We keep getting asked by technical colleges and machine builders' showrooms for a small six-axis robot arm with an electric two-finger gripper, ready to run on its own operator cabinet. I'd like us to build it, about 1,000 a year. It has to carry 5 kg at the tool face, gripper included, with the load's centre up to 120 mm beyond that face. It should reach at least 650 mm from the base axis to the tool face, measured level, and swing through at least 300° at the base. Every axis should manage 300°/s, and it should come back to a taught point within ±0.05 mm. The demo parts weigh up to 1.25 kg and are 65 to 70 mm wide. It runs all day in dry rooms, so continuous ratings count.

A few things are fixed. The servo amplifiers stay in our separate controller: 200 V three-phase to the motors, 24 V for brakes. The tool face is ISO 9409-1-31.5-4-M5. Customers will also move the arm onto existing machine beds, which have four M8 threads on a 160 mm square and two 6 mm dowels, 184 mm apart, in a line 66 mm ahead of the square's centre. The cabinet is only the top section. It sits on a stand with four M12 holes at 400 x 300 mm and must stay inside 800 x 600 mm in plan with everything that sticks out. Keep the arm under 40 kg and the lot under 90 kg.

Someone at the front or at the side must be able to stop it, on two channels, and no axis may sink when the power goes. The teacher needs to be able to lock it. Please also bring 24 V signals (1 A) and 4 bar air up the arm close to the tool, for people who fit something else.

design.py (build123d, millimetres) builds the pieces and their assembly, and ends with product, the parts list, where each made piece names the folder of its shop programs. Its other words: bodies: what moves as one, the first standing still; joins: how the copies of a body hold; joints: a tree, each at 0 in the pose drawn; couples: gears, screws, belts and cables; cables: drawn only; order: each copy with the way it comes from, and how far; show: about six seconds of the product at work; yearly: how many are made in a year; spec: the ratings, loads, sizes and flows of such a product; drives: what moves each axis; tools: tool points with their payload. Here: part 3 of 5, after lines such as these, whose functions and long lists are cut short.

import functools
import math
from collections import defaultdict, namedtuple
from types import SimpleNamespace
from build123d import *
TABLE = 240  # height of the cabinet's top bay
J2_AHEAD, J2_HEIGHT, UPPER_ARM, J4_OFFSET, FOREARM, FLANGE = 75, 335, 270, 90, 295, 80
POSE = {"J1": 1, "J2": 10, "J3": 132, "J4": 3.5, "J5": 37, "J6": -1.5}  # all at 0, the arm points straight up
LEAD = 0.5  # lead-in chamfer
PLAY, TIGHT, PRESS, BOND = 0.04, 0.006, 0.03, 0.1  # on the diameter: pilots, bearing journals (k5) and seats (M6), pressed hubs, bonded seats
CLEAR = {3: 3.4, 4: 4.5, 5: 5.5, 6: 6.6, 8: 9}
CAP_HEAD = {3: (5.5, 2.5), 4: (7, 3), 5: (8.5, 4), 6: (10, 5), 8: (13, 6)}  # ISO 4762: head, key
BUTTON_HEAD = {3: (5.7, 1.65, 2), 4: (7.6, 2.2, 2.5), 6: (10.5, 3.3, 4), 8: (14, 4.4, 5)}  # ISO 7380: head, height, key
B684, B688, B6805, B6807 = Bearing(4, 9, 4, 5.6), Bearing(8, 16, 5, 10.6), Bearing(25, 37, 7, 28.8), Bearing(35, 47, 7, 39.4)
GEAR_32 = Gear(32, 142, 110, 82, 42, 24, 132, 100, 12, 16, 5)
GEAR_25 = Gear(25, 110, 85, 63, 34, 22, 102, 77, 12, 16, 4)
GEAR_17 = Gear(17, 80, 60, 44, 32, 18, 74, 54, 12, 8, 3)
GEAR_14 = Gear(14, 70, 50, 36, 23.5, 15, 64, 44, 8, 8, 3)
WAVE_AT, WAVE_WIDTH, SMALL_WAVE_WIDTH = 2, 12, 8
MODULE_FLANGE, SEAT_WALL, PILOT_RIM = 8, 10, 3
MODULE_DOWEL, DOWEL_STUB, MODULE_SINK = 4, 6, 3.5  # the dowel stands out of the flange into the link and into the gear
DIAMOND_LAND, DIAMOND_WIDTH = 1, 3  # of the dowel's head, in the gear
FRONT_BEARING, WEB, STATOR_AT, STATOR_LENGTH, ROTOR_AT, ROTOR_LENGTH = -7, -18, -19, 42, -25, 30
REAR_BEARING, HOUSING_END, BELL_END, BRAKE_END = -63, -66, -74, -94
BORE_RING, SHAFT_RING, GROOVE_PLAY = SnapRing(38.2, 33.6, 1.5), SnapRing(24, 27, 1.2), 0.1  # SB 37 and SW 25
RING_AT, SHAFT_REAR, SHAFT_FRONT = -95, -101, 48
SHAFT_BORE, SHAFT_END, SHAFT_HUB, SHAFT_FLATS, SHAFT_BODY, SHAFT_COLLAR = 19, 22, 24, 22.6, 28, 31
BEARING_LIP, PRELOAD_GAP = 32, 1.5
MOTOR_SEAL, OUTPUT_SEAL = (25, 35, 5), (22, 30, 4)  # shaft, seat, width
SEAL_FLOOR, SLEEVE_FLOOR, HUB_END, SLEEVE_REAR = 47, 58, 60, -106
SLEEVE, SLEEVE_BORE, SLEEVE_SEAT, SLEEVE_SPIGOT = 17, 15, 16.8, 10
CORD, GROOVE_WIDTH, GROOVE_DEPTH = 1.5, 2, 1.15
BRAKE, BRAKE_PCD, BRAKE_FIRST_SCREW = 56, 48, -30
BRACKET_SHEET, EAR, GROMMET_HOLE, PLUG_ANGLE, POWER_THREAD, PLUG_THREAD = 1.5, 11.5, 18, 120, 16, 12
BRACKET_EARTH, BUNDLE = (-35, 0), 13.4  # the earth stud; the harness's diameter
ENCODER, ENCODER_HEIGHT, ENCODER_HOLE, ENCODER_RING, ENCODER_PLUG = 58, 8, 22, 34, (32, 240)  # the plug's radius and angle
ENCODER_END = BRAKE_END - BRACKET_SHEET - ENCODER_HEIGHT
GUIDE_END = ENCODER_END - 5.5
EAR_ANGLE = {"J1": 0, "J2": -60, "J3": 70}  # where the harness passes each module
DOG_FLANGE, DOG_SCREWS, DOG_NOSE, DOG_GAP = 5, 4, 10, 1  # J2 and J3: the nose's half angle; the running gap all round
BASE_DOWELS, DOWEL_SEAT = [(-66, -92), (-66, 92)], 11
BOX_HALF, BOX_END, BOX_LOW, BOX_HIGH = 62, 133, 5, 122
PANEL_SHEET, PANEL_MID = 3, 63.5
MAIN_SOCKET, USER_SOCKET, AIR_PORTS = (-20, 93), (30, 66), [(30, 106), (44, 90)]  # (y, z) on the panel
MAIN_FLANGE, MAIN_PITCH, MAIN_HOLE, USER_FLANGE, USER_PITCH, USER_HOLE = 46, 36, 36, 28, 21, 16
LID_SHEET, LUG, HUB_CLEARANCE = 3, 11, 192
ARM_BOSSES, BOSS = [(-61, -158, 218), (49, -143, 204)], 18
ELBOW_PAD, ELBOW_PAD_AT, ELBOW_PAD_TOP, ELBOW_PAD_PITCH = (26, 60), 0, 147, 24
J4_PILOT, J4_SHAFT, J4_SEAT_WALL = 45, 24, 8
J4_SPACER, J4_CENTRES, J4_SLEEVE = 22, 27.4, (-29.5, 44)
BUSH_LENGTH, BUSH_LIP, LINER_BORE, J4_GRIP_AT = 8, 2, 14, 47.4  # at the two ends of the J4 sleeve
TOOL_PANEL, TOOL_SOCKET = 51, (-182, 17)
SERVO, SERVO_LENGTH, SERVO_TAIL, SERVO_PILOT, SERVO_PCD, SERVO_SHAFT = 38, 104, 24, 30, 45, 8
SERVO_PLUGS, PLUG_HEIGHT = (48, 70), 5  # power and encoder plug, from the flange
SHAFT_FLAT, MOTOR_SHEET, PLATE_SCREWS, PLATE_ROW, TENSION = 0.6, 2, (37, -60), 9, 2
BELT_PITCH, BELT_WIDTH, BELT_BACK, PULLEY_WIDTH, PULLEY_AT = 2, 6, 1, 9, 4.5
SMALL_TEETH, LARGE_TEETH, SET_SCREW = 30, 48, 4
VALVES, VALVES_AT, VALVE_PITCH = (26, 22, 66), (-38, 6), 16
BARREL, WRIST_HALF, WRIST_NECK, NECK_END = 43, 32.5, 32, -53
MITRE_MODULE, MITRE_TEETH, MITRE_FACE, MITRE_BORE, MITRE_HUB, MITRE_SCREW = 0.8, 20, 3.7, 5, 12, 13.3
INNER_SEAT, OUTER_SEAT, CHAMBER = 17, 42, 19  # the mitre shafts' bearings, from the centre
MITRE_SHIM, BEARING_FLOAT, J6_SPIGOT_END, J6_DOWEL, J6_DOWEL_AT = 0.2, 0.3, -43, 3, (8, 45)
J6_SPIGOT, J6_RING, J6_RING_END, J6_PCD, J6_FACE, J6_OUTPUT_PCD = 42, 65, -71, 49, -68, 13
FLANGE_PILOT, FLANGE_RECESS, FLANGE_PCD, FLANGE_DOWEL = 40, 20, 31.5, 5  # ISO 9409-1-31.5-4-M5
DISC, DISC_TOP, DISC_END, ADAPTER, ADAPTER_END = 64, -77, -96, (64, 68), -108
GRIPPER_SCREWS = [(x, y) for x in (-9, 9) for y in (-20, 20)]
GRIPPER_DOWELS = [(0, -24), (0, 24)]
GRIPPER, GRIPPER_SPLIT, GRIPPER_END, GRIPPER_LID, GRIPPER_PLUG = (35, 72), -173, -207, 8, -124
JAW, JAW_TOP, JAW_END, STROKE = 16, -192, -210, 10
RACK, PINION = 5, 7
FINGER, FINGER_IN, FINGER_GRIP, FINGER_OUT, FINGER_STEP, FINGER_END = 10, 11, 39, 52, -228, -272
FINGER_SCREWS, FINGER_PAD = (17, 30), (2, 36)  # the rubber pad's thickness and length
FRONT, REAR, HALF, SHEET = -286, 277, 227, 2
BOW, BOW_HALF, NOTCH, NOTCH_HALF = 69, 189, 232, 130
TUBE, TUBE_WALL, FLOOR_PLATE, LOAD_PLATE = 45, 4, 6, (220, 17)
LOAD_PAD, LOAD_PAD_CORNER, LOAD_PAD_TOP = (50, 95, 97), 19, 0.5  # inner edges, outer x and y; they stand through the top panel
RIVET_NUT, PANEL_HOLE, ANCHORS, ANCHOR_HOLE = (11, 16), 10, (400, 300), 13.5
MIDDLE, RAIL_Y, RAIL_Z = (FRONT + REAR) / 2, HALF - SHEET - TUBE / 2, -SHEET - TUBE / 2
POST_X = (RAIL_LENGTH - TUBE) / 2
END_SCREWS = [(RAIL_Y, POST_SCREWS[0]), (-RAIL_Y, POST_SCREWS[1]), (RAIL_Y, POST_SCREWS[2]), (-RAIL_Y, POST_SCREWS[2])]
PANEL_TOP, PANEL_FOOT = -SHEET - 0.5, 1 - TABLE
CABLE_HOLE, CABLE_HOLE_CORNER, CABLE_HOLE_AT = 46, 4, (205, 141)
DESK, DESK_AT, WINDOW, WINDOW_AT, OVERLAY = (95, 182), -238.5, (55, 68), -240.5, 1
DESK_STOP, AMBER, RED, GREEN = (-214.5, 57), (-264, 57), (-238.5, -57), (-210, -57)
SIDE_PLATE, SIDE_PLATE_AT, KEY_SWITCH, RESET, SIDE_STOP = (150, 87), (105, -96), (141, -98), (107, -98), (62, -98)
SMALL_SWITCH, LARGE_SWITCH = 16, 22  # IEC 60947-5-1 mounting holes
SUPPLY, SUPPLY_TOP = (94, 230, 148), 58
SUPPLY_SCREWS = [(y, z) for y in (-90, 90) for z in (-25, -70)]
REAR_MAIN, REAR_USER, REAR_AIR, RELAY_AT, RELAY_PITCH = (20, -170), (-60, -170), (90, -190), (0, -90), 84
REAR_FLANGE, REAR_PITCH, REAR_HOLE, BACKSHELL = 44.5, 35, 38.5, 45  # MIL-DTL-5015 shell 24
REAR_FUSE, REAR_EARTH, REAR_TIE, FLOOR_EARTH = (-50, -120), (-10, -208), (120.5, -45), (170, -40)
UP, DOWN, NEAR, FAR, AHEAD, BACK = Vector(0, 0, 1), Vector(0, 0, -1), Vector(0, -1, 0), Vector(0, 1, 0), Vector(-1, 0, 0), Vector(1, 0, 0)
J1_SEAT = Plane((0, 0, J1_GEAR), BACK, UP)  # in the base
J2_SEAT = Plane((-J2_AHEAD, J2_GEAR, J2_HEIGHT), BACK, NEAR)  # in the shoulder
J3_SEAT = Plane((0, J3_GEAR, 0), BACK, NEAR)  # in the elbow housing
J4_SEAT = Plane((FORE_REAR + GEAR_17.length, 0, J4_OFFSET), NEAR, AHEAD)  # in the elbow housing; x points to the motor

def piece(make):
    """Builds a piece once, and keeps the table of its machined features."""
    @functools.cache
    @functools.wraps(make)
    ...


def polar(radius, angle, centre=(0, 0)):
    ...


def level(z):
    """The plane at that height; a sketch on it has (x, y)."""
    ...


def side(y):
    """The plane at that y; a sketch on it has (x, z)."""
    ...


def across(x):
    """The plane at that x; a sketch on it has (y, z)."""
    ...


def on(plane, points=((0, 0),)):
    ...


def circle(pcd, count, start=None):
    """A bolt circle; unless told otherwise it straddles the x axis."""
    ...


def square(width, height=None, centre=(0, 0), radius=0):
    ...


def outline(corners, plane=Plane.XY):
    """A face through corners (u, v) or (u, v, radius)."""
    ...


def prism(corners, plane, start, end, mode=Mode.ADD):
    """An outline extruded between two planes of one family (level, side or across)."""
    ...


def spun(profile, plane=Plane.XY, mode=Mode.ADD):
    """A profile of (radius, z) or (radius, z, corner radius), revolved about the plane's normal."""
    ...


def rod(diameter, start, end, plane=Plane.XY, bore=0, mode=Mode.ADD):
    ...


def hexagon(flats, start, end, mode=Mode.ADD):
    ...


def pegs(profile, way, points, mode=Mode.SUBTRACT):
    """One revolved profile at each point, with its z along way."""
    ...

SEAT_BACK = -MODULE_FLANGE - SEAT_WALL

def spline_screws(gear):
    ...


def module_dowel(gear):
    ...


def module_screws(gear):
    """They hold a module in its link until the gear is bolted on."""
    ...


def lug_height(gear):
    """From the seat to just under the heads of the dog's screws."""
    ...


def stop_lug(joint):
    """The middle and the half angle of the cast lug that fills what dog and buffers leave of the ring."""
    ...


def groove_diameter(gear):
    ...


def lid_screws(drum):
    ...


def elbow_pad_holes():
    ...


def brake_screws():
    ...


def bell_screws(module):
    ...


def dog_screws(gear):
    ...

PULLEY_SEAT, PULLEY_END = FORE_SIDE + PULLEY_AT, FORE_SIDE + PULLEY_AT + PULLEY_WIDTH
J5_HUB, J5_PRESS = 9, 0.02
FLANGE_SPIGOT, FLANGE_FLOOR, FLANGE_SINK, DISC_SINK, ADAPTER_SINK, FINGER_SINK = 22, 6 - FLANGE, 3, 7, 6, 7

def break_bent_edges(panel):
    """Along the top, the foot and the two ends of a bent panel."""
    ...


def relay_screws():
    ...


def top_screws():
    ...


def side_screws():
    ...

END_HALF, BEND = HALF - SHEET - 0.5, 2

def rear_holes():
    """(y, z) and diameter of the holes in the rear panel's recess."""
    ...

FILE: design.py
@piece
def make_rear_panel():
    outside = [(REAR, END_HALF, 0), (REAR, NOTCH_HALF, BEND + SHEET), (NOTCH, NOTCH_HALF, BEND)]
    inside = [(REAR - SHEET, END_HALF, 0), (REAR - SHEET, NOTCH_HALF + SHEET, BEND), (NOTCH - SHEET, NOTCH_HALF + SHEET, BEND + SHEET)]
    lines = [half + [(x, -y, r) for x, y, r in half[::-1]] for half in (outside, inside)]
    with BuildPart() as panel:
        prism(lines[0] + lines[1][::-1], level, PANEL_FOOT + FLOOR_PLATE, PANEL_TOP)
        break_bent_edges(panel)
        with BuildSketch(across(NOTCH - SHEET)):
            for places, hole in [*rear_holes().values(), (END_SCREWS, PANEL_HOLE)]:
                with Locations(places):
                    Circle(hole / 2)
        extrude(amount=REAR - NOTCH + SHEET, mode=Mode.SUBTRACT)
    return panel.part


# ================================================================ Bought parts

def plain_holes(way, points, diameter, depth):
    pegs([(0, 0), (diameter / 2, 0), (diameter / 2, -depth), (0, -depth)], way, points)


def flatted_bore(diameter, flat, both=False):
    """A bore with a flat toward +x, or two."""
    with BuildSketch(level(-120)) as bore:
        Circle(diameter / 2)
        with Locations((0 if both else flat - diameter, 0)):
            Rectangle(2 * flat if both else 2 * diameter, 2 * diameter, mode=Mode.INTERSECT)
    extrude(bore.sketch, 240, mode=Mode.SUBTRACT)


def shank(thread, length):
    return [(thread / 2, 0), (thread / 2, 0.4 - length), (thread / 2 - 0.4, -length), (0, -length)]


@piece
def make_cap_screw(thread, length):
    head, key = CAP_HEAD[thread]
    with BuildPart() as screw:
        spun([(0, thread), (0.45 * head, thread), (head / 2, 0.9 * thread), (head / 2, 0), *shank(thread, length)])
        hexagon(key, 0.45 * thread, thread, Mode.SUBTRACT)
    return screw.part


@piece
def make_dome_screw(thread, length):
    head, height, key = BUTTON_HEAD[thread]
    with BuildPart() as screw:
        with BuildSketch(Plane.XZ):
            with BuildLine():
                rim = Polyline((head / 2, 0.15 * height), (head / 2, 0), *shank(thread, length), (0, height), (0.22 * head, height))
                RadiusArc(rim @ 1, rim @ 0, 0.55 * head)
            make_face()
        revolve(axis=Axis.Z)
        hexagon(key, 0.4 * height, height, Mode.SUBTRACT)
    return screw.part


@piece
def make_set_screw():
    with BuildPart() as screw:
        spun([(0, 0), *shank(3, SET_SCREW)])
        hexagon(1.5, -1.5, 0, Mode.SUBTRACT)
    return screw.part


@piece
def make_dowel(diameter, length):
    with BuildPart() as dowel:
        rod(diameter, 0, length)
        chamfer(dowel.edges().filter_by(GeomType.CIRCLE), 0.4)
    return dowel.part


@piece
def make_diamond_dowel(diameter, length):
    """Its head bears on two lands, toward +y and -y: it clocks the gear, and leaves the centring to the pilot"""
    head = diameter - PLAY
    half = [(DIAMOND_LAND / 2, -head / 2), (DIAMOND_WIDTH / 2, 0), (DIAMOND_LAND / 2, head / 2)]
    with BuildPart() as dowel:
        add(make_dowel(diameter, length))
        with BuildSketch(level(length)):
            Circle(diameter)
            add(outline(half + [(-x, -y) for x, y in half]) & Circle(head / 2, mode=Mode.PRIVATE), mode=Mode.SUBTRACT)
        extrude(amount=-DOWEL_STUB - LEAD, mode=Mode.SUBTRACT)
    return dowel.part


@piece
def make_ring(bore, outside, height):
    with BuildPart() as ring:
        rod(outside, 0, height, bore=bore)
    return ring.part


@piece
def make_nut(thread, flats, height):
    with BuildPart() as nut:
        hexagon(flats, 0, height)
        rod(thread, 0, height, mode=Mode.SUBTRACT)
    return nut.part


SPACER_STUD, SPACER_THREAD = 6, 6


@piece
def make_spacer(length):
    with BuildPart() as spacer:
        hexagon(5.5, 0, length)
        spun([(0, 0), *shank(3, SPACER_STUD)])
        rod(3, length - SPACER_THREAD, length, mode=Mode.SUBTRACT)
    return spacer.part


def ball_row(bearing):
    """The pitch radius, and a ball's radius."""
    ball = (bearing.outside - bearing.bore) / 8
    return bearing.split / 2 + 0.6 * ball, ball


@piece
def make_inner_ring(bearing):
    pitch, ball = ball_row(bearing)
    with BuildPart() as ring:
        rod(bearing.split, 0, bearing.width, bore=bearing.bore)
        with Locations(UP * bearing.width / 2):
            Torus(pitch, ball + PLAY, mode=Mode.SUBTRACT)
    return ring.part


@piece
def make_outer_ring(bearing):
    """With its seals and the caged row of balls."""
    pitch, ball = ball_row(bearing)
    with BuildPart() as ring:
        rod(bearing.outside, 0, bearing.width, bore=bearing.split + 0.1)
        with Locations(UP * bearing.width / 2):
            Torus(pitch, ball)
    return ring.part


@piece
def make_wave_spring():
    """2.5 high when free; it presses on the rear bearing's outer ring."""
    outside, bore, sheet = 36.5, 31, 0.4
    with BuildPart() as spring:
        with BuildSketch(side(0)):
            with BuildLine():
                arcs = [ThreePointArc((-outside / 2 - 0.1, z - 0.05), (0, z + PRELOAD_GAP - 0.1), (outside / 2 + 0.1, z - 0.05)) for z in (0, sheet)]
                for end in (0, 1):
                    Line(*[a @ end for a in arcs])
            make_face()
        extrude(amount=outside, both=True)
        rod(outside, -1, 3, bore=bore, mode=Mode.INTERSECT)
    return spring.part

@piece
def make_lip_seal(shaft, seat, width):
    jacket = seat / 2 + 0.1  # ISO 6194: the rubber is 0.2 over its seat
    with BuildPart() as seal:
        spun([(shaft / 2 + 0.6, 0), (jacket, 0), (jacket, width), (seat / 2 - 1.2, width), (seat / 2 - 1.2, 1.2), (shaft / 2 + 1.6, 1.2),
              (shaft / 2 + 1.2, width - 0.5), (shaft / 2 + 0.2, width - 0.5), (shaft / 2 - 0.15, width - 1.2)])
    return seal.part


@piece
def make_o_ring(gear):
    with BuildPart() as ring:
        Torus(groove_diameter(gear) / 2, CORD / 2)
    return ring.part


def race(radius, z):
    """The vee in which a crossed-roller bearing's rollers run."""
    return [(radius, z - 2.5), (radius + 2.5, z), (radius, z + 2.5)]


@piece
def make_circular_spline(gear):
    """With the inner ring of the output bearing."""
    bore, outside, end = gear.cup / 2 + 0.1, gear.spline / 2 - PLAY / 2, gear.length - 3.2
    with BuildPart() as spline:
        spun([(bore, 0), (outside, 0), *race(outside, gear.length - gear.ring / 2 - 1), (outside, end), (bore, end)])
        if gear is GEAR_17:
            rod(J4_PILOT - PLAY, -7, 1, bore=J4_SHAFT + 2.1)  # sealed input bearing
        plain_holes(DOWN, on(level(0), spline_screws(gear)), gear.screw, 10)
        if gear in (GEAR_32, GEAR_25):
            plain_holes(DOWN, on(level(0), module_dowel(gear)), MODULE_DOWEL, DOWEL_STUB + 0.5)
    return spline.part


@piece
def make_flexspline(gear):
    """With the outer ring of the output bearing."""
    cup, inside, outside = gear.cup / 2, gear.spline / 2 + 0.03, gear.outside / 2 - PLAY / 2
    start, brim = gear.length - gear.ring, gear.length - 3
    with BuildPart() as spline:
        spun([(cup - 0.6, WAVE_AT), (cup, WAVE_AT), (cup, brim), (inside, brim), *race(inside, gear.length - gear.ring / 2 - 1)[::-1],
              (inside, start), (outside, start), (outside, gear.length), (cup - 0.6, gear.length)])
        if gear is GEAR_17:
            rod(J4_PILOT - PLAY, brim - 2, gear.length + 3.5, bore=J4_SHAFT + 2.1)  # sealed input bearing
        plain_holes(DOWN, on(level(start), circle(gear.outer_pcd, gear.outer_count)), CLEAR[gear.screw], gear.ring)
    return spline.part


def cam_and_bearing(cup, start, width):
    """A wave generator's disc: the cam, a groove for the balls and the thin outer ring."""
    rim, end = cup / 2 - 0.65, start + width
    spun([(0, start), (rim, start), (rim, end), (rim - 1.2, end), (rim - 1.2, end - 2), (rim - 4, end - 2), (rim - 4, end), (0, end)])


@piece
def make_wave_generator(gear):
    with BuildPart() as wave:
        cam_and_bearing(gear.cup, WAVE_AT, SMALL_WAVE_WIDTH if gear is GEAR_14 else WAVE_WIDTH)
        if gear is GEAR_14:
            flatted_bore(J5_HUB, J5_HUB / 2 - 0.38)
        else:
            flatted_bore(SHAFT_HUB, SHAFT_FLATS / 2 + 0.02, both=True)
    return wave.part


J4_FLANGE = -J4_SEAT_WALL - J4_SPACER - MOTOR_SHEET
J4_PULLEY = J4_FLANGE + PULLEY_AT


@piece
def make_j4_input():
    with BuildPart() as wave:
        rod(J4_SHAFT - PLAY, J4_PULLEY, J4_PULLEY + PULLEY_WIDTH)
        split(bisect_by=across(J4_SHAFT / 2 - SHAFT_FLAT), keep=Keep.BOTTOM)
        rod(J4_SHAFT + 2, J4_PULLEY + PULLEY_WIDTH, GEAR_17.length + 2.5)
        cam_and_bearing(GEAR_17.cup, WAVE_AT, SMALL_WAVE_WIDTH)
        rod(SHAFT_BORE, J4_PULLEY, GEAR_17.length + 3, mode=Mode.SUBTRACT)
    return wave.part


J6_CUP, J6_BEARING = 29, -59


@piece
def make_j6_housing():
    ring, hub = J6_RING / 2, FLANGE_PILOT / 2 + 0.3
    with BuildPart() as housing:
        spun([(J6_CUP / 2 + 0.1, J6_SPIGOT_END), ((J6_SPIGOT - PLAY) / 2, J6_SPIGOT_END), ((J6_SPIGOT - PLAY) / 2, NECK_END), (ring, NECK_END),
              (ring, J6_RING_END + 5.4), (ring - 0.5, J6_RING_END + 5), (ring, J6_RING_END + 4.6), (ring, J6_RING_END, 0.6), (hub, J6_RING_END),
              *race(hub, (J6_BEARING + J6_FACE) / 2), (hub, J6_BEARING), (J6_CUP / 2 + 0.1, J6_BEARING)])
        plain_holes(DOWN, on(level(J6_RING_END), circle(J6_PCD, 8)), CLEAR[3], NECK_END - J6_RING_END)
    return housing.part


@piece
def make_j6_output():
    cup, hub, top = J6_CUP / 2, FLANGE_PILOT / 2 + 0.25, J6_BEARING - 0.2
    with BuildPart() as output:
        spun([(0, top + 1), (cup - 0.6, top + 1), (cup - 0.6, -PULLEY_SEAT), (cup, -PULLEY_SEAT), (cup, top), (hub, top),
              *race(hub, (J6_BEARING + J6_FACE) / 2)[::-1], (hub, J6_FACE), (FLANGE_SPIGOT / 2, J6_FACE), (FLANGE_SPIGOT / 2, J6_FACE + 2), (0, J6_FACE + 2)])
        plain_holes(DOWN, on(level(J6_FACE + 2), circle(J6_OUTPUT_PCD, 4, 0)), 3, 6.5)
        plain_holes(DOWN, on(level(J6_FACE + 2), [polar(*J6_DOWEL_AT)]), J6_DOWEL, 4)
    return output.part


@piece
def make_j6_wave_generator():
    with BuildPart() as wave:
        cam_and_bearing(J6_CUP, PULLEY_SEAT, SMALL_WAVE_WIDTH)
        flatted_bore(SERVO_SHAFT, SERVO_SHAFT / 2 - SHAFT_FLAT + 0.02)
    return wave.part


@piece
def make_stator(module):
    """The lamination stack between its potted end turns."""
    outside, bore, end = (module.stator - BOND) / 2, module.air_gap / 2, STATOR_AT - STATOR_LENGTH
    with BuildPart() as stator:
        spun([(bore + 1.5, STATOR_AT, 2), (outside, STATOR_AT), (outside, end, 1), (bore + 1.5, end, 2), (bore + 1.5, ROTOR_AT - ROTOR_LENGTH),
              (bore, ROTOR_AT - ROTOR_LENGTH), (bore, ROTOR_AT), (bore + 1.5, ROTOR_AT)])
        with BuildSketch(level(ROTOR_AT)):
            with PolarLocations(bore, 12):
                Rectangle(2.4, 2)
        extrude(amount=-ROTOR_LENGTH, mode=Mode.SUBTRACT)
    return stator.part


def make_rotor(module):
    return make_ring(SHAFT_BODY, module.air_gap - 1, ROTOR_LENGTH)


BRAKE_DISC, BRAKE_SINK = (42, BELL_END - 6, 3), 6


@piece
def make_brake():
    diameter, start, thickness = BRAKE_DISC
    with BuildPart() as brake:
        rod(BRAKE, BRAKE_END, BELL_END, bore=SHAFT_HUB + 3)
        rod(diameter + 1, start - 0.1, start + thickness + 0.1, mode=Mode.SUBTRACT)
        rod(BRAKE, start - 3, start - 2.6, bore=BRAKE - 2, mode=Mode.SUBTRACT)  # the armature's gap
        screws = on(level(BRAKE_END), brake_screws())
        plain_holes(DOWN, screws, CLEAR[3], BELL_END - BRAKE_END)
        plain_holes(DOWN, screws, 6, BRAKE_SINK)
        plain_holes(DOWN, on(level(BRAKE_END), circle(BRAKE_PCD, 3)), 3, 7)
    return brake.part


@piece
def make_brake_disc():
    diameter, start, thickness = BRAKE_DISC
    with BuildPart() as disc:
        rod(diameter, start, start + thickness)
        flatted_bore(SHAFT_HUB, SHAFT_FLATS / 2 + 0.03, both=True)
    return disc.part


@piece
def make_encoder():
    """The scanning unit of a hollow-shaft kit encoder, with its keyed socket on the rim."""
    start, (radius, angle) = BRAKE_END - BRACKET_SHEET, ENCODER_PLUG
    with BuildPart() as encoder:
        with BuildSketch(level(ENCODER_END)):
            Circle(ENCODER / 2)
            with PolarLocations(radius - 1, 1, angle):
                Rectangle(8, 11)
            Circle(ENCODER_HOLE / 2, mode=Mode.SUBTRACT)
        extrude(amount=ENCODER_HEIGHT)
        rod(ENCODER_RING + 1, SHAFT_REAR - 0.5, start, mode=Mode.SUBTRACT)
        plain_holes(UP, on(level(start), circle(BRAKE_PCD, 3)), CLEAR[3], ENCODER_HEIGHT)
    return encoder.part


def make_snap_ring(ring):
    with BuildPart() as snap:
        rod(max(ring.groove, ring.rim), 0, ring.thickness, bore=min(ring.groove, ring.rim))
        prism(square(ring.groove, 3, (ring.groove / 2, 0)), level, 0, ring.thickness, Mode.SUBTRACT)
    return snap.part


def make_sleeve_bush(bore):
    """Its shank lies in a cable sleeve, and its round lip covers the rim."""
    with BuildPart() as bush:
        spun([(bore / 2, -BUSH_LENGTH), (SLEEVE_BORE / 2 - PLAY, -BUSH_LENGTH), (SLEEVE_BORE / 2 - PLAY, 0), (SLEEVE / 2, 0), (SLEEVE / 2, BUSH_LIP),
              (bore / 2, BUSH_LIP, 1.4)])
    return bush.part


@piece
def make_grommet():
    hole, lip = GROMMET_HOLE / 2, GROMMET_HOLE / 2 + 1.2
    with BuildPart() as grommet:
        spun([(BUNDLE / 2, -1.5, 1), (lip, -1.5, 1), (lip, 0), (hole, 0), (hole, BRACKET_SHEET), (lip, BRACKET_SHEET),
              (lip, BRACKET_SHEET + 1.5, 1), (BUNDLE / 2, BRACKET_SHEET + 1.5, 1)])
    return grommet.part


@piece
def make_edge_grommet():
    """Slit to go round the cables, bonded under the top panel, and flush with it"""
    lip = 1.5
    with BuildPart() as grommet:
        for start, end, more in ((-lip, 0, lip), (0, SHEET, 0)):
            prism(square(CABLE_HOLE + 2 * more, radius=CABLE_HOLE_CORNER + more), level, start, end)
        prism(square(CABLE_HOLE - 2 * lip, radius=CABLE_HOLE_CORNER - lip), level, -lip, SHEET, Mode.SUBTRACT)
    return grommet.part


BULKHEAD = (-12, 12)  # the ends of a bulkhead plug or union, from its collar's seat


@piece
def make_bulkhead(thread):
    with BuildPart() as union:
        rod(thread, BULKHEAD[0], 0)
        hexagon(thread + 3, 0, 3)
        spun([(0, 3), (thread / 2 + 1, 3), (thread / 2 + 1, BULKHEAD[1], 2), (0, BULKHEAD[1])])
    return union.part


@piece
def make_servo():
    body, cut = SERVO_TAIL - SERVO_LENGTH, SERVO / 2 - 5
    with BuildPart() as servo:
        prism(square(SERVO, radius=2), level, -6, 0)
        with BuildSketch(level(-6)) as case:
            Rectangle(SERVO, SERVO)
            chamfer(case.vertices(), SERVO / 2 - cut)
        extrude(amount=body + 6)
        spun([(0, body), (SERVO / 2 - 1, body), (SERVO / 2 - 1, -SERVO_LENGTH, 2), (0, -SERVO_LENGTH)])  # encoder
        rod(SERVO_PILOT, 0, MOTOR_SHEET)
        for at in SERVO_PLUGS:
            prism(square(12, 10, (0, -at), 1), side, SERVO / 2, SERVO / 2 + PLUG_HEIGHT)
        rod(SERVO_SHAFT + 0.05, -20, MOTOR_SHEET, mode=Mode.SUBTRACT)
        plain_holes(UP, on(level(0), circle(SERVO_PCD, 4)), 3, 6)
    return servo.part


@piece
def make_servo_shaft():
    with BuildPart() as shaft:
        rod(SERVO_SHAFT - PLAY, PULLEY_AT, PULLEY_AT + PULLEY_WIDTH)
        split(bisect_by=across(SERVO_SHAFT / 2 - SHAFT_FLAT), keep=Keep.BOTTOM)
        rod(SERVO_SHAFT - PLAY, -19.9, PULLEY_AT)
    return shaft.part


def pulley_radius(teeth):
    return teeth * BELT_PITCH / math.tau - 0.254  # 2GT: the pitch line lies in the belt's cord


@piece
def make_pulley(teeth, bore, flanges=(0, PULLEY_WIDTH - 1)):
    tip = pulley_radius(teeth)
    with BuildPart() as pulley:
        with BuildSketch():
            Circle(tip)
            with PolarLocations(tip - 0.2, teeth):
                Circle(0.55, mode=Mode.SUBTRACT)
        extrude(amount=PULLEY_WIDTH)
        for start in flanges:
            rod(2 * tip + 3, start, start + 1)
        if teeth == LARGE_TEETH:  # too thin for a set screw
            flatted_bore(bore, bore / 2 - SHAFT_FLAT + 0.02)
        else:
            rod(bore, 0, PULLEY_WIDTH, mode=Mode.SUBTRACT)
            plain_holes(BACK, [(tip + 1, 0, PULLEY_WIDTH / 2)], 3, tip)
    return pulley.part


@piece
def make_belt(first, second, centres):
    """The belt's back, round pulleys of so many teeth at the origin and along x."""
    radii = pulley_radius(first), pulley_radius(second)
    angle = math.degrees(math.acos((radii[0] - radii[1]) / centres))
    with BuildPart() as belt:
        for grow, mode in ((BELT_BACK, Mode.ADD), (0.02, Mode.SUBTRACT)):
            with BuildSketch(level((PULLEY_WIDTH - BELT_WIDTH) / 2)):
                with BuildLine():
                    a = ThreePointArc(*[polar(radii[0] + grow, t) for t in (angle, 180, -angle)])
                    b = ThreePointArc(*[polar(radii[1] + grow, t, (centres, 0)) for t in (-angle, 0, angle)])
                    Line(a @ 1, b @ 0)
                    Line(b @ 1, a @ 0)
                make_face()
            extrude(amount=BELT_WIDTH, mode=mode)
    return belt.part


@piece
def make_mitre_gear():
    """Straight teeth, with the apex of their cones at the origin."""
    cone = MITRE_MODULE * MITRE_TEETH / math.sqrt(2)
    inner, base = 1 - MITRE_FACE / cone, cone * math.cos(math.radians(20))
    along, outward = Vector(1, 0, 1).normalized(), Vector(1, 0, -1).normalized()

    def flank(radius):
        roll = lambda r: math.sqrt((r / base) ** 2 - 1) - math.acos(base / r)
        half = (math.pi * MITRE_MODULE / 2 - 0.07) / (2 * cone) + roll(cone) - roll(max(radius, base))
        return radius * math.cos(half) - cone, radius * math.sin(half)

    edge = [flank(cone + h * MITRE_MODULE) for h in (-1.6, -0.8, 0.1, 0.95)]
    mirrored = [(u, -v) for u, v in edge]
    with BuildSketch() as tooth:
        with BuildLine():
            ThreePointArc(*edge[1:])
            Line(edge[3], mirrored[3])
            ThreePointArc(*mirrored[1:])
            Polyline(mirrored[1], mirrored[0], edge[0], edge[1])
        make_face()
    sections = [Plane(along * cone * k, outward, along) * scale(tooth.sketch.face(), k, about=(0, 0, 0)) for k in (1, inner)]
    one = Solid.make_loft([s.face().outer_wire() for s in sections])
    root = along * (cone + 0.1) - outward * 1.25 * MITRE_MODULE
    toe = root * (inner - 0.02)
    with BuildPart() as gear:
        spun([(MITRE_BORE / 2, toe.Z), (toe.X, toe.Z), (root.X, root.Z), (MITRE_HUB / 2, root.Z + 1.4), (MITRE_HUB / 2, INNER_SEAT - 1),
              (5, INNER_SEAT - 1), (5, INNER_SEAT - MITRE_SHIM), (MITRE_BORE / 2, INNER_SEAT - MITRE_SHIM)])
        add([Rot(0, 0, 360 * k / MITRE_TEETH) * one for k in range(MITRE_TEETH)])
        plain_holes(BACK, [(MITRE_HUB / 2, 0, MITRE_SCREW)], 3, MITRE_HUB / 2)
    return gear.part


@piece
def make_valves():
    """Two valves side by side on their manifold, whose push-in ports look toward -y."""
    width, height, length = VALVES
    with BuildPart() as valves:
        prism(square(width, height, radius=1), level, -length, 0)
        prism(square(1, height, (0, 6)), level, -length, -8, Mode.SUBTRACT)
        plain_holes(UP, [(s * VALVE_PITCH / 2, 0, 0) for s in (-1, 1)], 3, 7)
    return valves.part


Socket = namedtuple("Socket", "flange pitch thickness barrel front body back")
MAIN, USER = Socket(MAIN_FLANGE, MAIN_PITCH, 3, 38, 20, MAIN_HOLE - 1, 14), Socket(USER_FLANGE, USER_PITCH, 2, 20, 12, USER_HOLE - 1, 19)
CONTROLLER = MAIN._replace(flange=REAR_FLANGE, pitch=REAR_PITCH)


@piece
def make_socket(kind):
    with BuildPart() as socket:
        prism(square(kind.flange, radius=3), level, 0, kind.thickness)
        rod(kind.barrel, kind.thickness, kind.front)
        rod(kind.body, -kind.back, 0)
        rod(kind.barrel - 4, kind.front - 6, kind.front, mode=Mode.SUBTRACT)
        prism(square(3, 2, (kind.barrel / 2 - 2.5, 0)), level, kind.front - 6, kind.front)  # key
        plain_holes(UP, on(level(kind.thickness), square(kind.pitch)), CLEAR[3], kind.thickness)
    return socket.part


def make_controller_socket():
    """Its backshell covers the contacts and clamps the cable's jacket. It passes the hole in the top panel, and is fitted from inside"""
    shell = make_socket(CONTROLLER)
    with BuildPart() as socket:
        add(shell)
        spun([(0, -MAIN.back), (MAIN.body / 2, -MAIN.back), (MAIN.body / 2, 10 - BACKSHELL, 3), (0, 10 - BACKSHELL)])
        hexagon(27, -BACKSHELL, 10 - BACKSHELL)
    return socket.part


MAIN_PLUG, MAIN_OUTLET = 82, 26  # to the axis of the angled outlet, and along it
SADDLE_AT, SADDLE_PITCH = 66, 39  # the cable clamp behind the coupling ring


@piece
def make_main_plug():
    with BuildPart() as plug:
        spun([(0, MAIN.front), (MAIN.barrel / 2, MAIN.front), (MAIN.barrel / 2, 8), (24, 8, 1), (24, 26, 1), (22.5, 26), (22.5, 40, 1), (21, 41),
              (21, 52, 1), (17, 52), (17, 62, 1), (14, 62), (14, MAIN_PLUG + 15, 11), (0, MAIN_PLUG + 15)])
        spun([(0, 0), (12, 0), (11, MAIN_OUTLET, 1), (0, MAIN_OUTLET)], Plane((0, 0, MAIN_PLUG), UP, BACK))
        with BuildSketch(level(26)):  # flutes of the coupling ring
            with PolarLocations(24.6, 18):
                Circle(1.6)
        extrude(amount=-12, mode=Mode.SUBTRACT)
        rod(32, SADDLE_AT - 4, SADDLE_AT + 4)
        for s in (-1, 1):
            prism(square(SADDLE_PITCH + 9, 8, (0, SADDLE_AT), 2), side, 2 * s, 6 * s)
        pegs([(0, -8), (2, -8), (2, 6), (3.3, 6), (3.3, 8.5, 1), (0, 8.5)], FAR, [(s * SADDLE_PITCH / 2, 0, SADDLE_AT) for s in (-1, 1)], Mode.ADD)
    return plug.part


@piece
def make_dust_cap():
    with BuildPart() as cap:
        spun([(0, USER.front), (USER.barrel / 2, USER.front), (USER.barrel / 2, 3), (11.5, 3), (11.5, 14), (12.6, 14), (12.6, 16, 0.8), (0, 16)])
    return cap.part


ELBOW_MOUTH = (19, 0, 15)


@piece
def make_air_elbow():
    reach, _, height = ELBOW_MOUTH
    branch = Plane((0, 0, height), UP, BACK)
    with BuildPart() as elbow:
        spun([(0, 0), *shank(5, 4)])
        hexagon(8, 0, 5)
        rod(9, 5, 20)
        hexagon(8, 20, 25)
        spun([(0, 0), (3.6, 0), (3.6, 6), (5.5, 7), (5.5, reach, 1), (0, reach)], branch)
        rod(4.2, reach - 8, reach, branch, mode=Mode.SUBTRACT)
        rod(2, 0, reach, branch, mode=Mode.SUBTRACT)
        rod(2.4, -4, height + 2, mode=Mode.SUBTRACT)
    return elbow.part


@piece
def make_air_plug():
    with BuildPart() as plug:
        spun([(0, 0), *shank(5, 4)])
        hexagon(7, 0, 3)
        hexagon(2.5, 1, 3, Mode.SUBTRACT)
    return plug.part


NIPPLE_AT, NIPPLE_THREAD, NIPPLE_END, INLET_COLLAR = -5, 5, -11, 3


@piece
def make_hose_nipple():
    with BuildPart() as nipple:
        spun([(0.8, 0), (2.5, 0), (2.5, -NIPPLE_THREAD), (1.3, -NIPPLE_THREAD), (1.3, NIPPLE_END + 3), (1.75, NIPPLE_END + 3), (1.2, NIPPLE_END), (0.8, NIPPLE_END)])
        hexagon(2.5, -3, 0, Mode.SUBTRACT)
    return nipple.part


@piece
def make_air_inlet():
    with BuildPart() as inlet:
        rod(PLUG_THREAD, BULKHEAD[0], 0)
        hexagon(15, 0, INLET_COLLAR)
        rod(5, INLET_COLLAR - 6, INLET_COLLAR, mode=Mode.SUBTRACT)
        rod(2.5, BULKHEAD[0], 0, mode=Mode.SUBTRACT)
    return inlet.part


FUSE_END, LUG_SHEET, LUG_TAIL = -30, 0.8, 7


@piece
def make_fuse_holder():
    with BuildPart() as holder:
        spun([(0, 8), (5.5, 8, 1), (5.5, 2), (7.5, 2), (7.5, 0), (PLUG_THREAD / 2, 0), (PLUG_THREAD / 2, BULKHEAD[0]), (5, BULKHEAD[0]), (5, FUSE_END), (0, FUSE_END)])
    return holder.part


@piece
def make_earth_lug():
    with BuildPart() as lug:
        rod(8, 0, LUG_SHEET, bore=4.3)
        prism(square(4, 6, (0, LUG_TAIL - 1)), level, 0, LUG_SHEET)
    return lug.part


OUTER_CABLE, TIE_POST, HARNESS_POST = 7.5, 9, 17.5
TIE_EYE = TIE_POST + OUTER_CABLE / 2 + 2


@piece
def make_tie_post(height):
    with BuildPart() as post:
        spun([(0, height), (5, height, 1), (5, height - 2.5), (3.5, height - 2.5), (3.5, 0), *shank(5, 6)])
        hexagon(12, 0, 5)
    return post.part


@piece
def make_cable_tie(post, cable):
    eye = post + cable / 2 + 2
    with BuildPart() as tie:
        rod(cable + 3, -2.2, 2.2, Plane((0, 0, eye), UP, BACK), bore=cable)
        prism(square(5), level, post, post + 1.5)
        prism(square(5), level, eye + cable / 2 + 0.5, eye + cable / 2 + 5)
    return tie.part


def jaw_section(gap):
    """A jaw between its two rows of crossed rollers."""
    half, waist = JAW / 2 + gap, (JAW_TOP + GRIPPER_END) / 2
    flank = [(half, JAW_TOP + gap), (half, waist + 4), (half - 3, waist), (half, waist - 4), (half, GRIPPER_END - gap)]
    return flank + [(-x, z) for x, z in flank[::-1]]


@piece
def make_gripper_body():
    width, length = GRIPPER
    with BuildPart() as body:
        prism(square(width, length, radius=1.5), level, GRIPPER_END, GRIPPER_SPLIT)
        prism(square(width - 1.6, length - GRIPPER_LID - 0.8, (0, GRIPPER_LID / 2 - 0.4), 1), level, GRIPPER_SPLIT, ADAPTER_END)
        prism(jaw_section(0.04), side, -length / 2, length / 2, Mode.SUBTRACT)
        prism(square(JAW + 0.08, length - 8), level, JAW_TOP, JAW_TOP + RACK + 0.2, Mode.SUBTRACT)
        rod(PINION + 0.05, JAW_TOP, GRIPPER_SPLIT - 2, mode=Mode.SUBTRACT)
        for way in (AHEAD, BACK):
            face = across(way.X * width / 2)
            plain_holes(way, on(face, [(y, -186.5) for y in (-20, 20)]), 7, 4)  # side mounting
            plain_holes(way, on(face, [(12.5, -188)]), 4, 4)
            for y in (-19, 19):
                extrude(outline(square(23, 9, (y, -199), 2), face), 0.6, dir=-way, mode=Mode.SUBTRACT)
        for way in (NEAR, FAR):
            plain_holes(way, on(side(way.Y * length / 2), [(x, JAW_TOP - 1) for x in (-11.5, 11.5)]), 3, 1)
        plain_holes(UP, on(level(ADAPTER_END), GRIPPER_SCREWS), 4, 8)
        plain_holes(UP, on(level(ADAPTER_END), GRIPPER_DOWELS), 4, 6)
    return body.part


GRIPPER_SOCKET = Plane((0, -GRIPPER[1] / 2, GRIPPER_PLUG), BACK, NEAR)
GRIPPER_PLUG_END = 54


@piece
def make_gripper_lid():
    width, length = GRIPPER
    with BuildPart() as lid:
        prism(square(width, GRIPPER_LID, (0, (GRIPPER_LID - length) / 2), 1.5), level, GRIPPER_SPLIT, ADAPTER_END)
        extrude(outline(square(25, 54, (0, -16), 2), GRIPPER_SOCKET), 1, dir=FAR, mode=Mode.SUBTRACT)
        for x in (-6.5, 6.5):
            extrude(outline(square(8, 8, (x, -36), 1), GRIPPER_SOCKET), 1, dir=FAR)  # keys
        rod(19, -1, 3, GRIPPER_SOCKET)
        rod(PLUG_THREAD, 3, 13, GRIPPER_SOCKET)
    return lid.part


@piece
def make_plug_nut():
    with BuildPart() as nut:
        spun([(PLUG_THREAD / 2, 5), (7.5, 5, 1), (7.5, 17, 1), (0, 17), (0, 13), (PLUG_THREAD / 2, 13)])
    return nut.part


@piece
def make_plug_body():
    with BuildPart() as plug:
        spun([(0, 17), (7.2, 17), (7.2, 28, 3), (6.2, 31, 3), (7.2, 35, 3), (7, 42, 2), (5.2, 44), (4.6, GRIPPER_PLUG_END), (0, GRIPPER_PLUG_END)])
    return plug.part


@piece
def make_jaw():
    start, end = STROKE + 0.1, GRIPPER[1] / 2
    with BuildPart() as jaw:
        prism(jaw_section(0), side, start, end)
        prism(square(FINGER, end - start, (0, (start + end) / 2)), level, JAW_END, GRIPPER_END)
        prism([(PINION / 2 + 0.05, -3), (JAW / 2, -3), (JAW / 2, 28), (PINION / 2 + 0.05, 28)], level, JAW_TOP + 0.2, JAW_TOP + RACK)
        prism([(PINION / 2 + 0.05, start), (JAW / 2, start), (JAW / 2, 28), (PINION / 2 + 0.05, 28)], level, JAW_TOP, JAW_TOP + RACK)
        plain_holes(DOWN, [(0, y, JAW_END) for y in FINGER_SCREWS], 3, 7)
        rod(5.5, -0.6, 0, Plane((0, end, JAW_TOP - 4.5), z_dir=FAR), bore=4.5, mode=Mode.SUBTRACT)  # the end plate's screw
    return jaw.part


@piece
def make_gripper_pinion():
    with BuildPart() as pinion:
        rod(PINION, JAW_TOP + 0.1, GRIPPER_SPLIT - 2.1)
    return pinion.part


@piece
def make_finger_pad():
    """Bonded to the finger's gripping face, clear of the round in its corner."""
    thickness, length = FINGER_PAD
    with BuildPart() as pad:
        prism(square(FINGER, length, (0, (FINGER_STEP + FINGER_END) / 2)), side, FINGER_GRIP - thickness, FINGER_GRIP)
    return pad.part


SWITCH_THREAD, SWITCH_DEPTH = 12, 34


def switch_barrel(thread):
    rod(thread, -SWITCH_THREAD, 0)
    prism(square(0.65 * thread, radius=1), level, -SWITCH_DEPTH, -SWITCH_THREAD)


@piece
def make_button_body():
    with BuildPart() as body:
        prism(square(18, radius=2), level, 0, 2)
        switch_barrel(SMALL_SWITCH)
    return body.part


@piece
def make_switch_body(thread, collar, top, height):
    with BuildPart() as body:
        spun([(0, 0), (collar / 2, 0), (collar / 2, height / 3), (top / 2, height), (0, height)])
        switch_barrel(thread)
    return body.part


@piece
def make_knob(diameter, start, end):
    with BuildPart() as knob:
        spun([(0, start), (diameter / 2, start), (diameter / 2, end, min(diameter / 12, (end - start) / 2)), (0, end)])
    return knob.part


@piece
def make_keys():
    """The key in the lock, with its spare on a ring; y is up."""
    with BuildPart() as keys:
        with BuildSketch(across(-1.5)):
            with Locations((0, 17)):
                Rectangle(7, 10)
            with Locations((0, 28), (-32, 30)):
                RectangleRounded(20, 16, 5)
            with Locations((-16, 30)):
                Circle(9)
                Circle(7.8, mode=Mode.SUBTRACT)
            with Locations((-51, 30)):
                RectangleRounded(22, 6, 2)
        extrude(amount=3)
    return keys.part


@piece
def make_display():
    with BuildPart() as display:
        prism(square(WINDOW[0] + 10, WINDOW[1] + 12, radius=2), level, -14, 0)
        prism(square(WINDOW[0] - 0.6, WINDOW[1] - 0.6, radius=1), level, 0, SHEET)
    return display.part


RELAY = (70, 45, 80)


@piece
def make_safety_relay():
    with BuildPart() as relay:
        prism(square(RELAY_PITCH + 12, RELAY[1], radius=3), level, 0, 3)
        prism(square(*RELAY[:2], radius=2), level, 3, RELAY[2])
        plain_holes(UP, [(s * RELAY_PITCH / 2, 0, 3) for s in (-1, 1)], CLEAR[4], 3)
    return relay.part


@piece
def make_supply():
    depth, width, height = SUPPLY
    with BuildPart() as supply:
        prism(square(depth, width, (NOTCH + depth / 2, 0)), level, SUPPLY_TOP - height, SUPPLY_TOP)
        fillet(supply.edges(), 3)
        prism(square(24, 108, (NOTCH + depth + 8, -40), 8), level, SUPPLY_TOP - 40, SUPPLY_TOP + 4)  # handle
        prism(square(12, 92, (NOTCH + depth + 8, -40), 4), level, SUPPLY_TOP - 20, SUPPLY_TOP + 4, Mode.SUBTRACT)
        prism(square(16.5, 24.5, (NOTCH + depth - 20, -80), 2), level, SUPPLY_TOP - height, SUPPLY_TOP - height + 17, Mode.SUBTRACT)  # IEC 60320 C14
        plain_holes(AHEAD, on(across(NOTCH), SUPPLY_SCREWS), 4, 8)
        plain_holes(NEAR, on(side(-width / 2), [(NOTCH + x, 11) for x in (10, 50)]), 4, 1)
    return supply.part


# ================================================================ Where everything goes, in the order of assembly

BASE = Pos(0, 0, TABLE)
ROBOT = BASE * Pos(0, 0, LOAD_PAD_TOP)
SHOULDER = ROBOT * Rot(0, 0, POSE["J1"])
UPPER = SHOULDER * Pos(-J2_AHEAD, 0, J2_HEIGHT) * Rot(0, -POSE["J2"], 0)
HOUSING = UPPER * Pos(0, 0, UPPER_ARM) * Rot(0, 90 - POSE["J3"], 0)
FORE = HOUSING * Pos(0, 0, J4_OFFSET) * Rot(-POSE["J4"], 0, 0)
CENTRE = FORE * Pos(-FOREARM, 0, 0)
WRIST = CENTRE * Rot(0, 90 - POSE["J5"], 0)
HAND = WRIST * Rot(0, 0, -POSE["J6"])
FLIP, OVER = Rot(180, 0, 0), Rot(0, 180, 0)

AT, BODIES, JOINS, STEPS = defaultdict(list), defaultdict(list, base=[]), [], [[]]


def point(frame, *local):
    return (frame * Pos(*local)).position


def heading(frame, way=UP):
    return point(frame, way) - frame.position


def lifted(frame, z, turn=0):
    return frame * Pos(0, 0, z) * Rot(0, 0, turn)


def spots(frame, points, way=UP):
    """Places at those points of a frame, each with its z along way."""
    return [frame * Plane(tuple(Vector(p)), z_dir=way).location for p in points]


def copy(name, body, place):
    AT[name].append(place)
    BODIES[body].append(f"{name}-{len(AT[name])}")
    return BODIES[body][-1]


def step(names, way=None, travel=40):
    STEPS[-1].append({"put": names, **({"from": list(way), "travel": travel} if STEPS[-1] else {})})


def put(name, body, places, sense=1, travel=40, join=None):
    """Copies that come in along their own z (sense 1 or -1), or from a given way; join: (copy, kind)."""
    places = places if isinstance(places, list) else [places]
    names = [copy(name, body, p) for p in places]
    step(names, sense if isinstance(sense, Vector) else heading(places[0]) * sense, travel)
    if join:
        JOINS.extend([n, *join] for n in names)
    return names[0]


def put_unit(parts, way, travel=40):
    """The parts (name, body, place) of one bought unit."""
    names = [copy(*part) for part in parts]
    step(names, way, travel)
    return names


def slip_in(name, body, places, lift, aside):
    """Copies that come in from the side, under an overhang, and then drop into place."""
    STEPS[-1].append({"put": [copy(name, body, p) for p in places], "path": [list(heading(places[0]) * lift), list(aside)]})


def screws(thread, length, body, places, kind="Screw"):
    return put(f"{kind} M{thread}x{length}", body, places, 1, length + 4)


def bearing(number, turning, fixed, place, sense, travel=60, seated="press", ring="press"):
    """turning and fixed: (body, copy) of the shaft and of the seat. seated: the outer ring's join, or None where it slides; ring: the inner one's."""
    inner, outer = put_unit([(f"Bearing {number} inner", turning[0], place), (f"Bearing {number} outer", fixed[0], place)], heading(place) * sense, travel)
    JOINS.append([inner, turning[1], ring])
    if seated:
        JOINS.append([outer, fixed[1], seated])


def upcoming(name):
    return f"{name}-{len(AT[name]) + 1}"


def begin():
    """Starts a group that is built aside."""
    STEPS.append([])


def fit(group, way, travel):
    """Ends the group, and brings it in."""
    steps = STEPS.pop()
    STEPS[-1].append({"group": group, "steps": steps})
    step([f"@{group}"], way, travel)


DRIVES, ROTOR_SHAFTS, COUPLES, SHAFTS = {}, {}, [], []


def shaft_joint(name, link, frame):
    SHAFTS.append({"name": name, "type": "hinge", "on": link, "moves": name, "at": list(frame.position), "axis": list(heading(frame))})


def fit_module(joint, module, link, seat, ratio):
    """Builds a motor with brake and wave generator, and screws it into its link."""
    gear = module.gear
    rotor, size, frame = f"{joint} rotor", gear.size, lifted(seat, 0, EAR_ANGLE[joint])
    begin()
    housing = put(f"Motor housing {size}", link, frame)
    put("Dowel 4x20", link, spots(lifted(frame, -MODULE_FLANGE - DOWEL_STUB), module_dowel(gear)), join=(housing, "press"))
    shaft = upcoming("Rotor shaft")
    bearing(6805, (rotor, shaft), (link, housing), lifted(frame, FRONT_BEARING - B6805.width), -1, 70)  # it locates the shaft both ways
    put("Bore snap ring", link, lifted(frame, FRONT_BEARING - B6805.width - BORE_RING.thickness), -1, 70, (housing, "snap"))
    stator = put(f"Stator {module.watts} W", link, frame, -1, 60, (housing, "glue"))
    begin()
    put("Rotor shaft", rotor, frame)
    magnets = put(f"Rotor {module.watts} W", rotor, lifted(frame, ROTOR_AT - ROTOR_LENGTH), -1, 90, (shaft, "glue"))
    fit(rotor, -heading(frame), 130)
    put("Shaft snap ring", rotor, lifted(frame, FRONT_BEARING), 1, 60, (shaft, "snap"))
    bearing(6805, (rotor, shaft), (link, upcoming(f"End bell {size}")), lifted(frame, REAR_BEARING - B6805.width), -1, seated=None)
    put("Wave spring", link, lifted(frame, REAR_BEARING - B6805.width - PRELOAD_GAP), -1)
    put(f"End bell {size}", link, frame, -1, 50)
    screws(3, 14, link, spots(lifted(frame, BELL_END), bell_screws(module), DOWN))
    put_unit([("Brake", link, frame), ("Brake disc", rotor, frame)], -heading(frame))
    screws(3, 20, link, spots(lifted(frame, BRAKE_END + BRAKE_SINK), brake_screws(), DOWN))
    put("Motor seal", link, lifted(frame, -MOTOR_SEAL[2]), 1, 60, (housing, "press"))
    wave = put(f"Wave generator {joint}", rotor, frame, 1, 60, (shaft, "press"))
    put(f"O ring {size}", link, lifted(frame, CORD / 2 - GROOVE_DEPTH), 1, 60)
    fit(f"{joint} module", heading(frame), 150)
    screws(3, 12, link, spots(lifted(frame, -MODULE_SINK), module_screws(gear)))
    shaft_joint(rotor, link, frame)
    DRIVES[joint], ROTOR_SHAFTS[joint] = [stator, magnets], shaft
    COUPLES.append({"follows": rotor, "drive": joint, "ratio": ratio, "between": [wave, f"Flexspline {joint}-1"], "unit": True})


def fit_buffers(joint, gear, casting, link, seat):
    (middle, half), floor = stop_lug(joint), lifted(seat, -MODULE_FLANGE)
    put(f"Buffer {gear.size}", link, [lifted(floor, 0, middle + half), lifted(floor, lug_height(gear), middle - half) * FLIP], join=(casting, "glue"))

def fit_gear(joint, module, casting, moving, hub, link, seat):
    """Fits seal, sleeve and gear to the link that carries the gear's outer ring."""
    gear = module.gear
    put("Output seal", moving, lifted(hub, SEAL_FLOOR) * FLIP, 1, 40, (casting, "press"))
    put(f"O ring {gear.size}", moving, lifted(hub, gear.length + GROOVE_DEPTH - CORD / 2), -1)
    put("Cable sleeve", moving, hub, -1, 50, (casting, "press"))
    put_unit([(f"Flexspline {joint}", moving, hub), (f"Circular spline {joint}", link, lifted(seat, 0, EAR_ANGLE[joint]))], -heading(hub), 160)
    face = lifted(hub, gear.length - gear.ring) * FLIP
    ring = circle(gear.outer_pcd, gear.outer_count, 180 * (1 - DOG_SCREWS) / gear.outer_count)
    if joint != "J1":
        put(f"Stop dog {gear.size}", moving, face)
        screws(gear.screw, module.ring_screw + DOG_FLANGE, moving, spots(lifted(face, DOG_FLANGE), dog_screws(gear)))
        ring = ring[DOG_SCREWS:]
    screws(gear.screw, module.ring_screw, moving, spots(face, ring))


def close_joint(joint, module, link, seat):
    """Bolts the gear to its seat through the module's flange, then adds bracket, plug, encoder and sleeve guide."""
    gear, frame = module.gear, lifted(seat, 0, EAR_ANGLE[joint])
    back = lifted(frame, BRAKE_END - BRACKET_SHEET)
    plug = back * Pos(*polar(module.ear, PLUG_ANGLE))
    screws(gear.screw, module.seat_screw, link, spots(lifted(frame, SEAT_BACK), spline_screws(gear), DOWN))
    begin()
    put(f"Harness bracket {gear.size}", link, back)
    put("Grommet", link, back * Pos(module.ear, 0))
    put("Motor plug", link, plug * FLIP)
    put("Nut M16", link, lifted(plug, BRACKET_SHEET))
    fit_earth(joint, link, back * Pos(*BRACKET_EARTH) * OVER, BRACKET_SHEET)
    fit(f"{joint} bracket", -heading(frame), 100)
    _, ring = put_unit([("Encoder", link, frame), ("Encoder ring", f"{joint} rotor", lifted(frame, SHAFT_REAR))], -heading(frame))
    JOINS.append([ring, ROTOR_SHAFTS[joint], "glue"])
    put("Sleeve guide", link, frame, -1)
    screws(3, 20, link, spots(lifted(frame, GUIDE_END), circle(BRAKE_PCD, 3), DOWN))


def fit_lid(name, link, frame, drum):
    outside = frame * side(drum.lid + LID_SHEET).location
    put(name, link, outside, -1)
    screws(3, 10, link, spots(outside, lid_screws(drum), DOWN), "Dome screw")


def set_screw(body, frame, radius, z):
    put("Set screw", body, spots(frame, [(radius - SHAFT_FLAT + SET_SCREW, 0, z)], BACK), 1, 8)


def fit_pulley(body, frame, name="Pulley 30"):
    pulley = put(name, body, frame, 1, 15)
    set_screw(body, frame, SERVO_SHAFT / 2, PULLEY_WIDTH / 2)
    return pulley


def fit_servo(joint, link, flange, turn, pulley="Pulley 30"):
    """Screws a motor under its plate, and gives it its pulley."""
    name, frame = f"{joint} motor", lifted(flange, 0, turn)
    DRIVES[joint] = put_unit([("Servomotor", link, frame), ("Servomotor shaft", name, frame)], -heading(frame))
    screws(3, 6, link, spots(lifted(frame, MOTOR_SHEET), circle(SERVO_PCD, 4)))
    shaft_joint(name, link, frame)
    return fit_pulley(name, lifted(frame, PULLEY_AT), pulley)


def fit_belt(joint, link, driven, pulleys, start, end):
    """The belt from the driven pulley at start to the motor's at end."""
    belt = put(f"Belt {joint}", link, Plane(start.position, end.position - start.position, heading(start)).location)
    STEPS[-1][-1] = {"put": [belt], "in_place": "wound"}
    COUPLES.append({"follows": f"{joint} motor", "drive": driven, "between": pulleys, "belt": belt})


def fit_mitre_shaft(name, holder, frame):
    """Two bearings, the shaft and its gear, in a holder."""
    shaft = upcoming("Mitre shaft")
    bearing(688, (name, shaft), ("wrist", holder), lifted(frame, INNER_SEAT), -1, 20, ring="glue")
    begin()
    put("Mitre shaft", name, frame)
    bearing(688, (name, shaft), ("wrist", holder), lifted(frame, OUTER_SEAT - B688.width), -1, 45, seated="glue")
    fit(f"{name} with its bearing", heading(frame), 45)
    put("Shim", name, lifted(frame, INNER_SEAT - MITRE_SHIM), -1, 20)  # chosen from 0.1 to 0.3 to set the mesh
    gear = put("Mitre gear", name, frame, -1, 20)
    set_screw(name, frame, MITRE_BORE / 2, MITRE_SCREW)
    shaft_joint(name, "wrist", frame)
    return shaft, gear


def fit_socket(name, kind, body, place, length=6):
    put(name, body, place)
    screws(3, length, body, spots(lifted(place, kind.thickness), square(kind.pitch)), "Dome screw")


EARTHS = {}


def fit_earth(name, body, place, sheet=0):
    """A lug on bare metal: under a screw, or on a stud through a sheet of that thickness."""
    EARTHS[name] = body, place * Pos(0, LUG_TAIL, LUG_SHEET)
    put("Earth lug", body, place, 1, 10)
    if sheet:
        screws(4, 8, body, lifted(place, -sheet) * FLIP, "Dome screw")
        put("Nut M4", body, lifted(place, LUG_SHEET), 1, 10)
    else:
        screws(4, 6, body, lifted(place, LUG_SHEET))


def panel_screws(places):
    put("Washer M8", "base", places)
    screws(8, 20, "base", [lifted(p, 1.6) for p in places], "Dome screw")


def fit_switch(body, head, place, thread):
    put_unit([(body, "base", place), (head, "base", place)], heading(place), 50)
    put(f"Nut M{thread}", "base", lifted(place, -OVERLAY - SHEET) * FLIP)


J1_FIXED, J2_FIXED, J3_FIXED, J4_FIXED = ROBOT * J1_SEAT.location, SHOULDER * J2_SEAT.location, HOUSING * J3_SEAT.location, HOUSING * J4_SEAT.location
J4_MOTOR = J4_FIXED * Pos(J4_CENTRES, 0, J4_FLANGE)
PANEL, REAR_FACE, TOOL_FACE = ROBOT * across(BOX_END).location, BASE * across(NOTCH).location, lifted(FORE, TOOL_PANEL)
SIDE_FACE = BASE * side(HALF + OVERLAY).location
ARM_TIE = UPPER * Plane(ARM_BOSSES[1], (-0.45, 0, 1), NEAR).location
ELBOW_TIE = lifted(HOUSING * Pos(*elbow_pad_holes()[1]), ELBOW_PAD_TOP, 180)
CABINET_TIE = BASE * Plane((NOTCH - SHEET, *REAR_TIE), UP, AHEAD).location
AIR_IN = PANEL * Pos(*AIR_PORTS[0], PANEL_SHEET + INLET_COLLAR)


def build_cabinet():
    floor = put("Floor plate", "base", Location())
    corners = [BASE * Pos(MIDDLE + s * POST_X, y) * Rot(0, 0, 90 + 90 * s) for y in (-RAIL_Y, RAIL_Y) for s in (-1, 1)]
    put("Post", "base", corners, join=(floor, "weld"))  # MIG fillet welds, here and below
    put("Side rail", "base", [BASE * Pos(MIDDLE, s * RAIL_Y, RAIL_Z) * Rot(0, 0, 90 + 90 * s) for s in (-1, 1)])
    put("Cross rail", "base", [BASE * Pos(s * (LOAD_PLATE[0] + TUBE) / 2, 0, RAIL_Z) for s in (-1, 1)], travel=60)
    plate = put("Load plate", "base", lifted(BASE, -SHEET - LOAD_PLATE[1]))
    JOINS.extend([f"Post-{k + 1}", f"Side rail-{k // 2 + 1}", "weld"] for k in range(4))
    JOINS.extend([a, f"Side rail-{k}", "weld"] for a in ("Cross rail-1", "Cross rail-2", plate) for k in (1, 2))
    JOINS.extend([plate, f"Cross rail-{k}", "weld"] for k in (1, 2))
    fixings = {"rear": spots(BASE, on(across(REAR), END_SCREWS), BACK), "front": spots(BASE, on(across(FRONT), END_SCREWS), AHEAD),
               "near": spots(BASE, on(side(-HALF), side_screws()), NEAR), "far": spots(BASE, on(side(HALF), side_screws()), FAR), "top": spots(BASE, top_screws())}
    for places in fixings.values():
        nuts = [copy("Rivet nut", "base", lifted(p, -SHEET) * FLIP) for p in places]
        step(nuts, heading(places[0]))
        for nut, (x, y, z) in zip(nuts, (p.position for p in places)):
            JOINS.append([nut, f"Side rail-{1 + (y > 0)}" if z > TABLE - TUBE else f"Post-{1 + (x > 0) + 2 * (y > 0)}", "crimp"])
    fit_earth("frame", "base", Pos(*FLOOR_EARTH, FLOOR_PLATE))
    put("Safety relay", "base", Pos(*RELAY_AT, FLOOR_PLATE), AHEAD, 350)
    screws(4, 8, "base", spots(Pos(0, 0, FLOOR_PLATE + 3), relay_screws()))

    begin()
    holes, inside = rear_holes(), lifted(REAR_FACE, -SHEET)
    put("Rear panel", "base", BASE)
    put("Supply", "base", BASE, BACK, 60)
    screws(4, 8, "base", spots(inside, SUPPLY_SCREWS, DOWN))
    behind_flange = inside * Pos(*REAR_MAIN, -CONTROLLER.thickness)
    put("Controller socket", "base", behind_flange, -1)
    screws(3, 10, "base", spots(REAR_FACE * Pos(*REAR_MAIN), square(REAR_PITCH)), "Dome screw")
    for at in holes["user"][0]:
        fit_socket("Signal socket", USER, "base", REAR_FACE * Pos(*at), 10)
        put("Black dust cap", "base", REAR_FACE * Pos(*at))
    put("Nut M3", "base", spots(behind_flange, square(REAR_PITCH), DOWN) + spots(inside, holes["screws"][0][4:], DOWN))
    put("Air union", "base", REAR_FACE * Pos(*REAR_AIR))
    put("Fuse holder", "base", REAR_FACE * Pos(*REAR_FUSE))
    put("Nut M12", "base", spots(inside, holes["unions"][0], DOWN))
    fit_earth("rear panel", "base", inside * Pos(*REAR_EARTH) * OVER, SHEET)
    put_unit([("Tie post", "base", CABINET_TIE), ("Cable tie", "base", CABINET_TIE)], AHEAD)
    put("Nut M5", "base", spots(REAR_FACE, [REAR_TIE]))
    fit("rear panel", BACK, 80)
    panel_screws(fixings["rear"])
    put("Front panel", "base", BASE, AHEAD)
    panel_screws(fixings["front"])
    put("Side panel", "base", BASE * side(SHEET - HALF).location)
    panel_screws(fixings["near"])

    begin()
    put("Switch panel", "base", BASE * side(HALF).location)
    put("Switch plate", "base", SIDE_FACE, -1)
    for body, head, at in (("Key switch", "Keys", KEY_SWITCH), ("Reset switch", "Reset cap", RESET), ("Side stop", "Side stop knob", SIDE_STOP)):
        fit_switch(body, head, SIDE_FACE * Pos(*at) * OVER, LARGE_SWITCH)
    fit("switch panel", FAR, 60)
    panel_screws(fixings["far"])

    begin()
    top = put("Top panel", "base", lifted(BASE, -SHEET))
    put("Edge grommet", "base", BASE * Pos(*CABLE_HOLE_AT, -SHEET), -1, 20, (top, "glue"))
    put("Desk plate", "base", BASE)
    put("Display", "base", BASE * Pos(WINDOW_AT, 0, -SHEET), -1, 20, (top, "glue"))
    for name, at in (("Amber", AMBER), ("Red", RED), ("Green", GREEN)):
        fit_switch("Button", f"{name} cap", BASE * Pos(*at, OVERLAY), SMALL_SWITCH)
    fit_switch("Desk stop", "Desk stop knob", BASE * Pos(*DESK_STOP, OVERLAY), SMALL_SWITCH)
    fit("top panel", UP, 80)
    panel_screws(fixings["top"])
    put("Dowel 6x24", "base", spots(lifted(ROBOT, -DOWEL_SEAT), BASE_DOWELS), join=(plate, "press"))
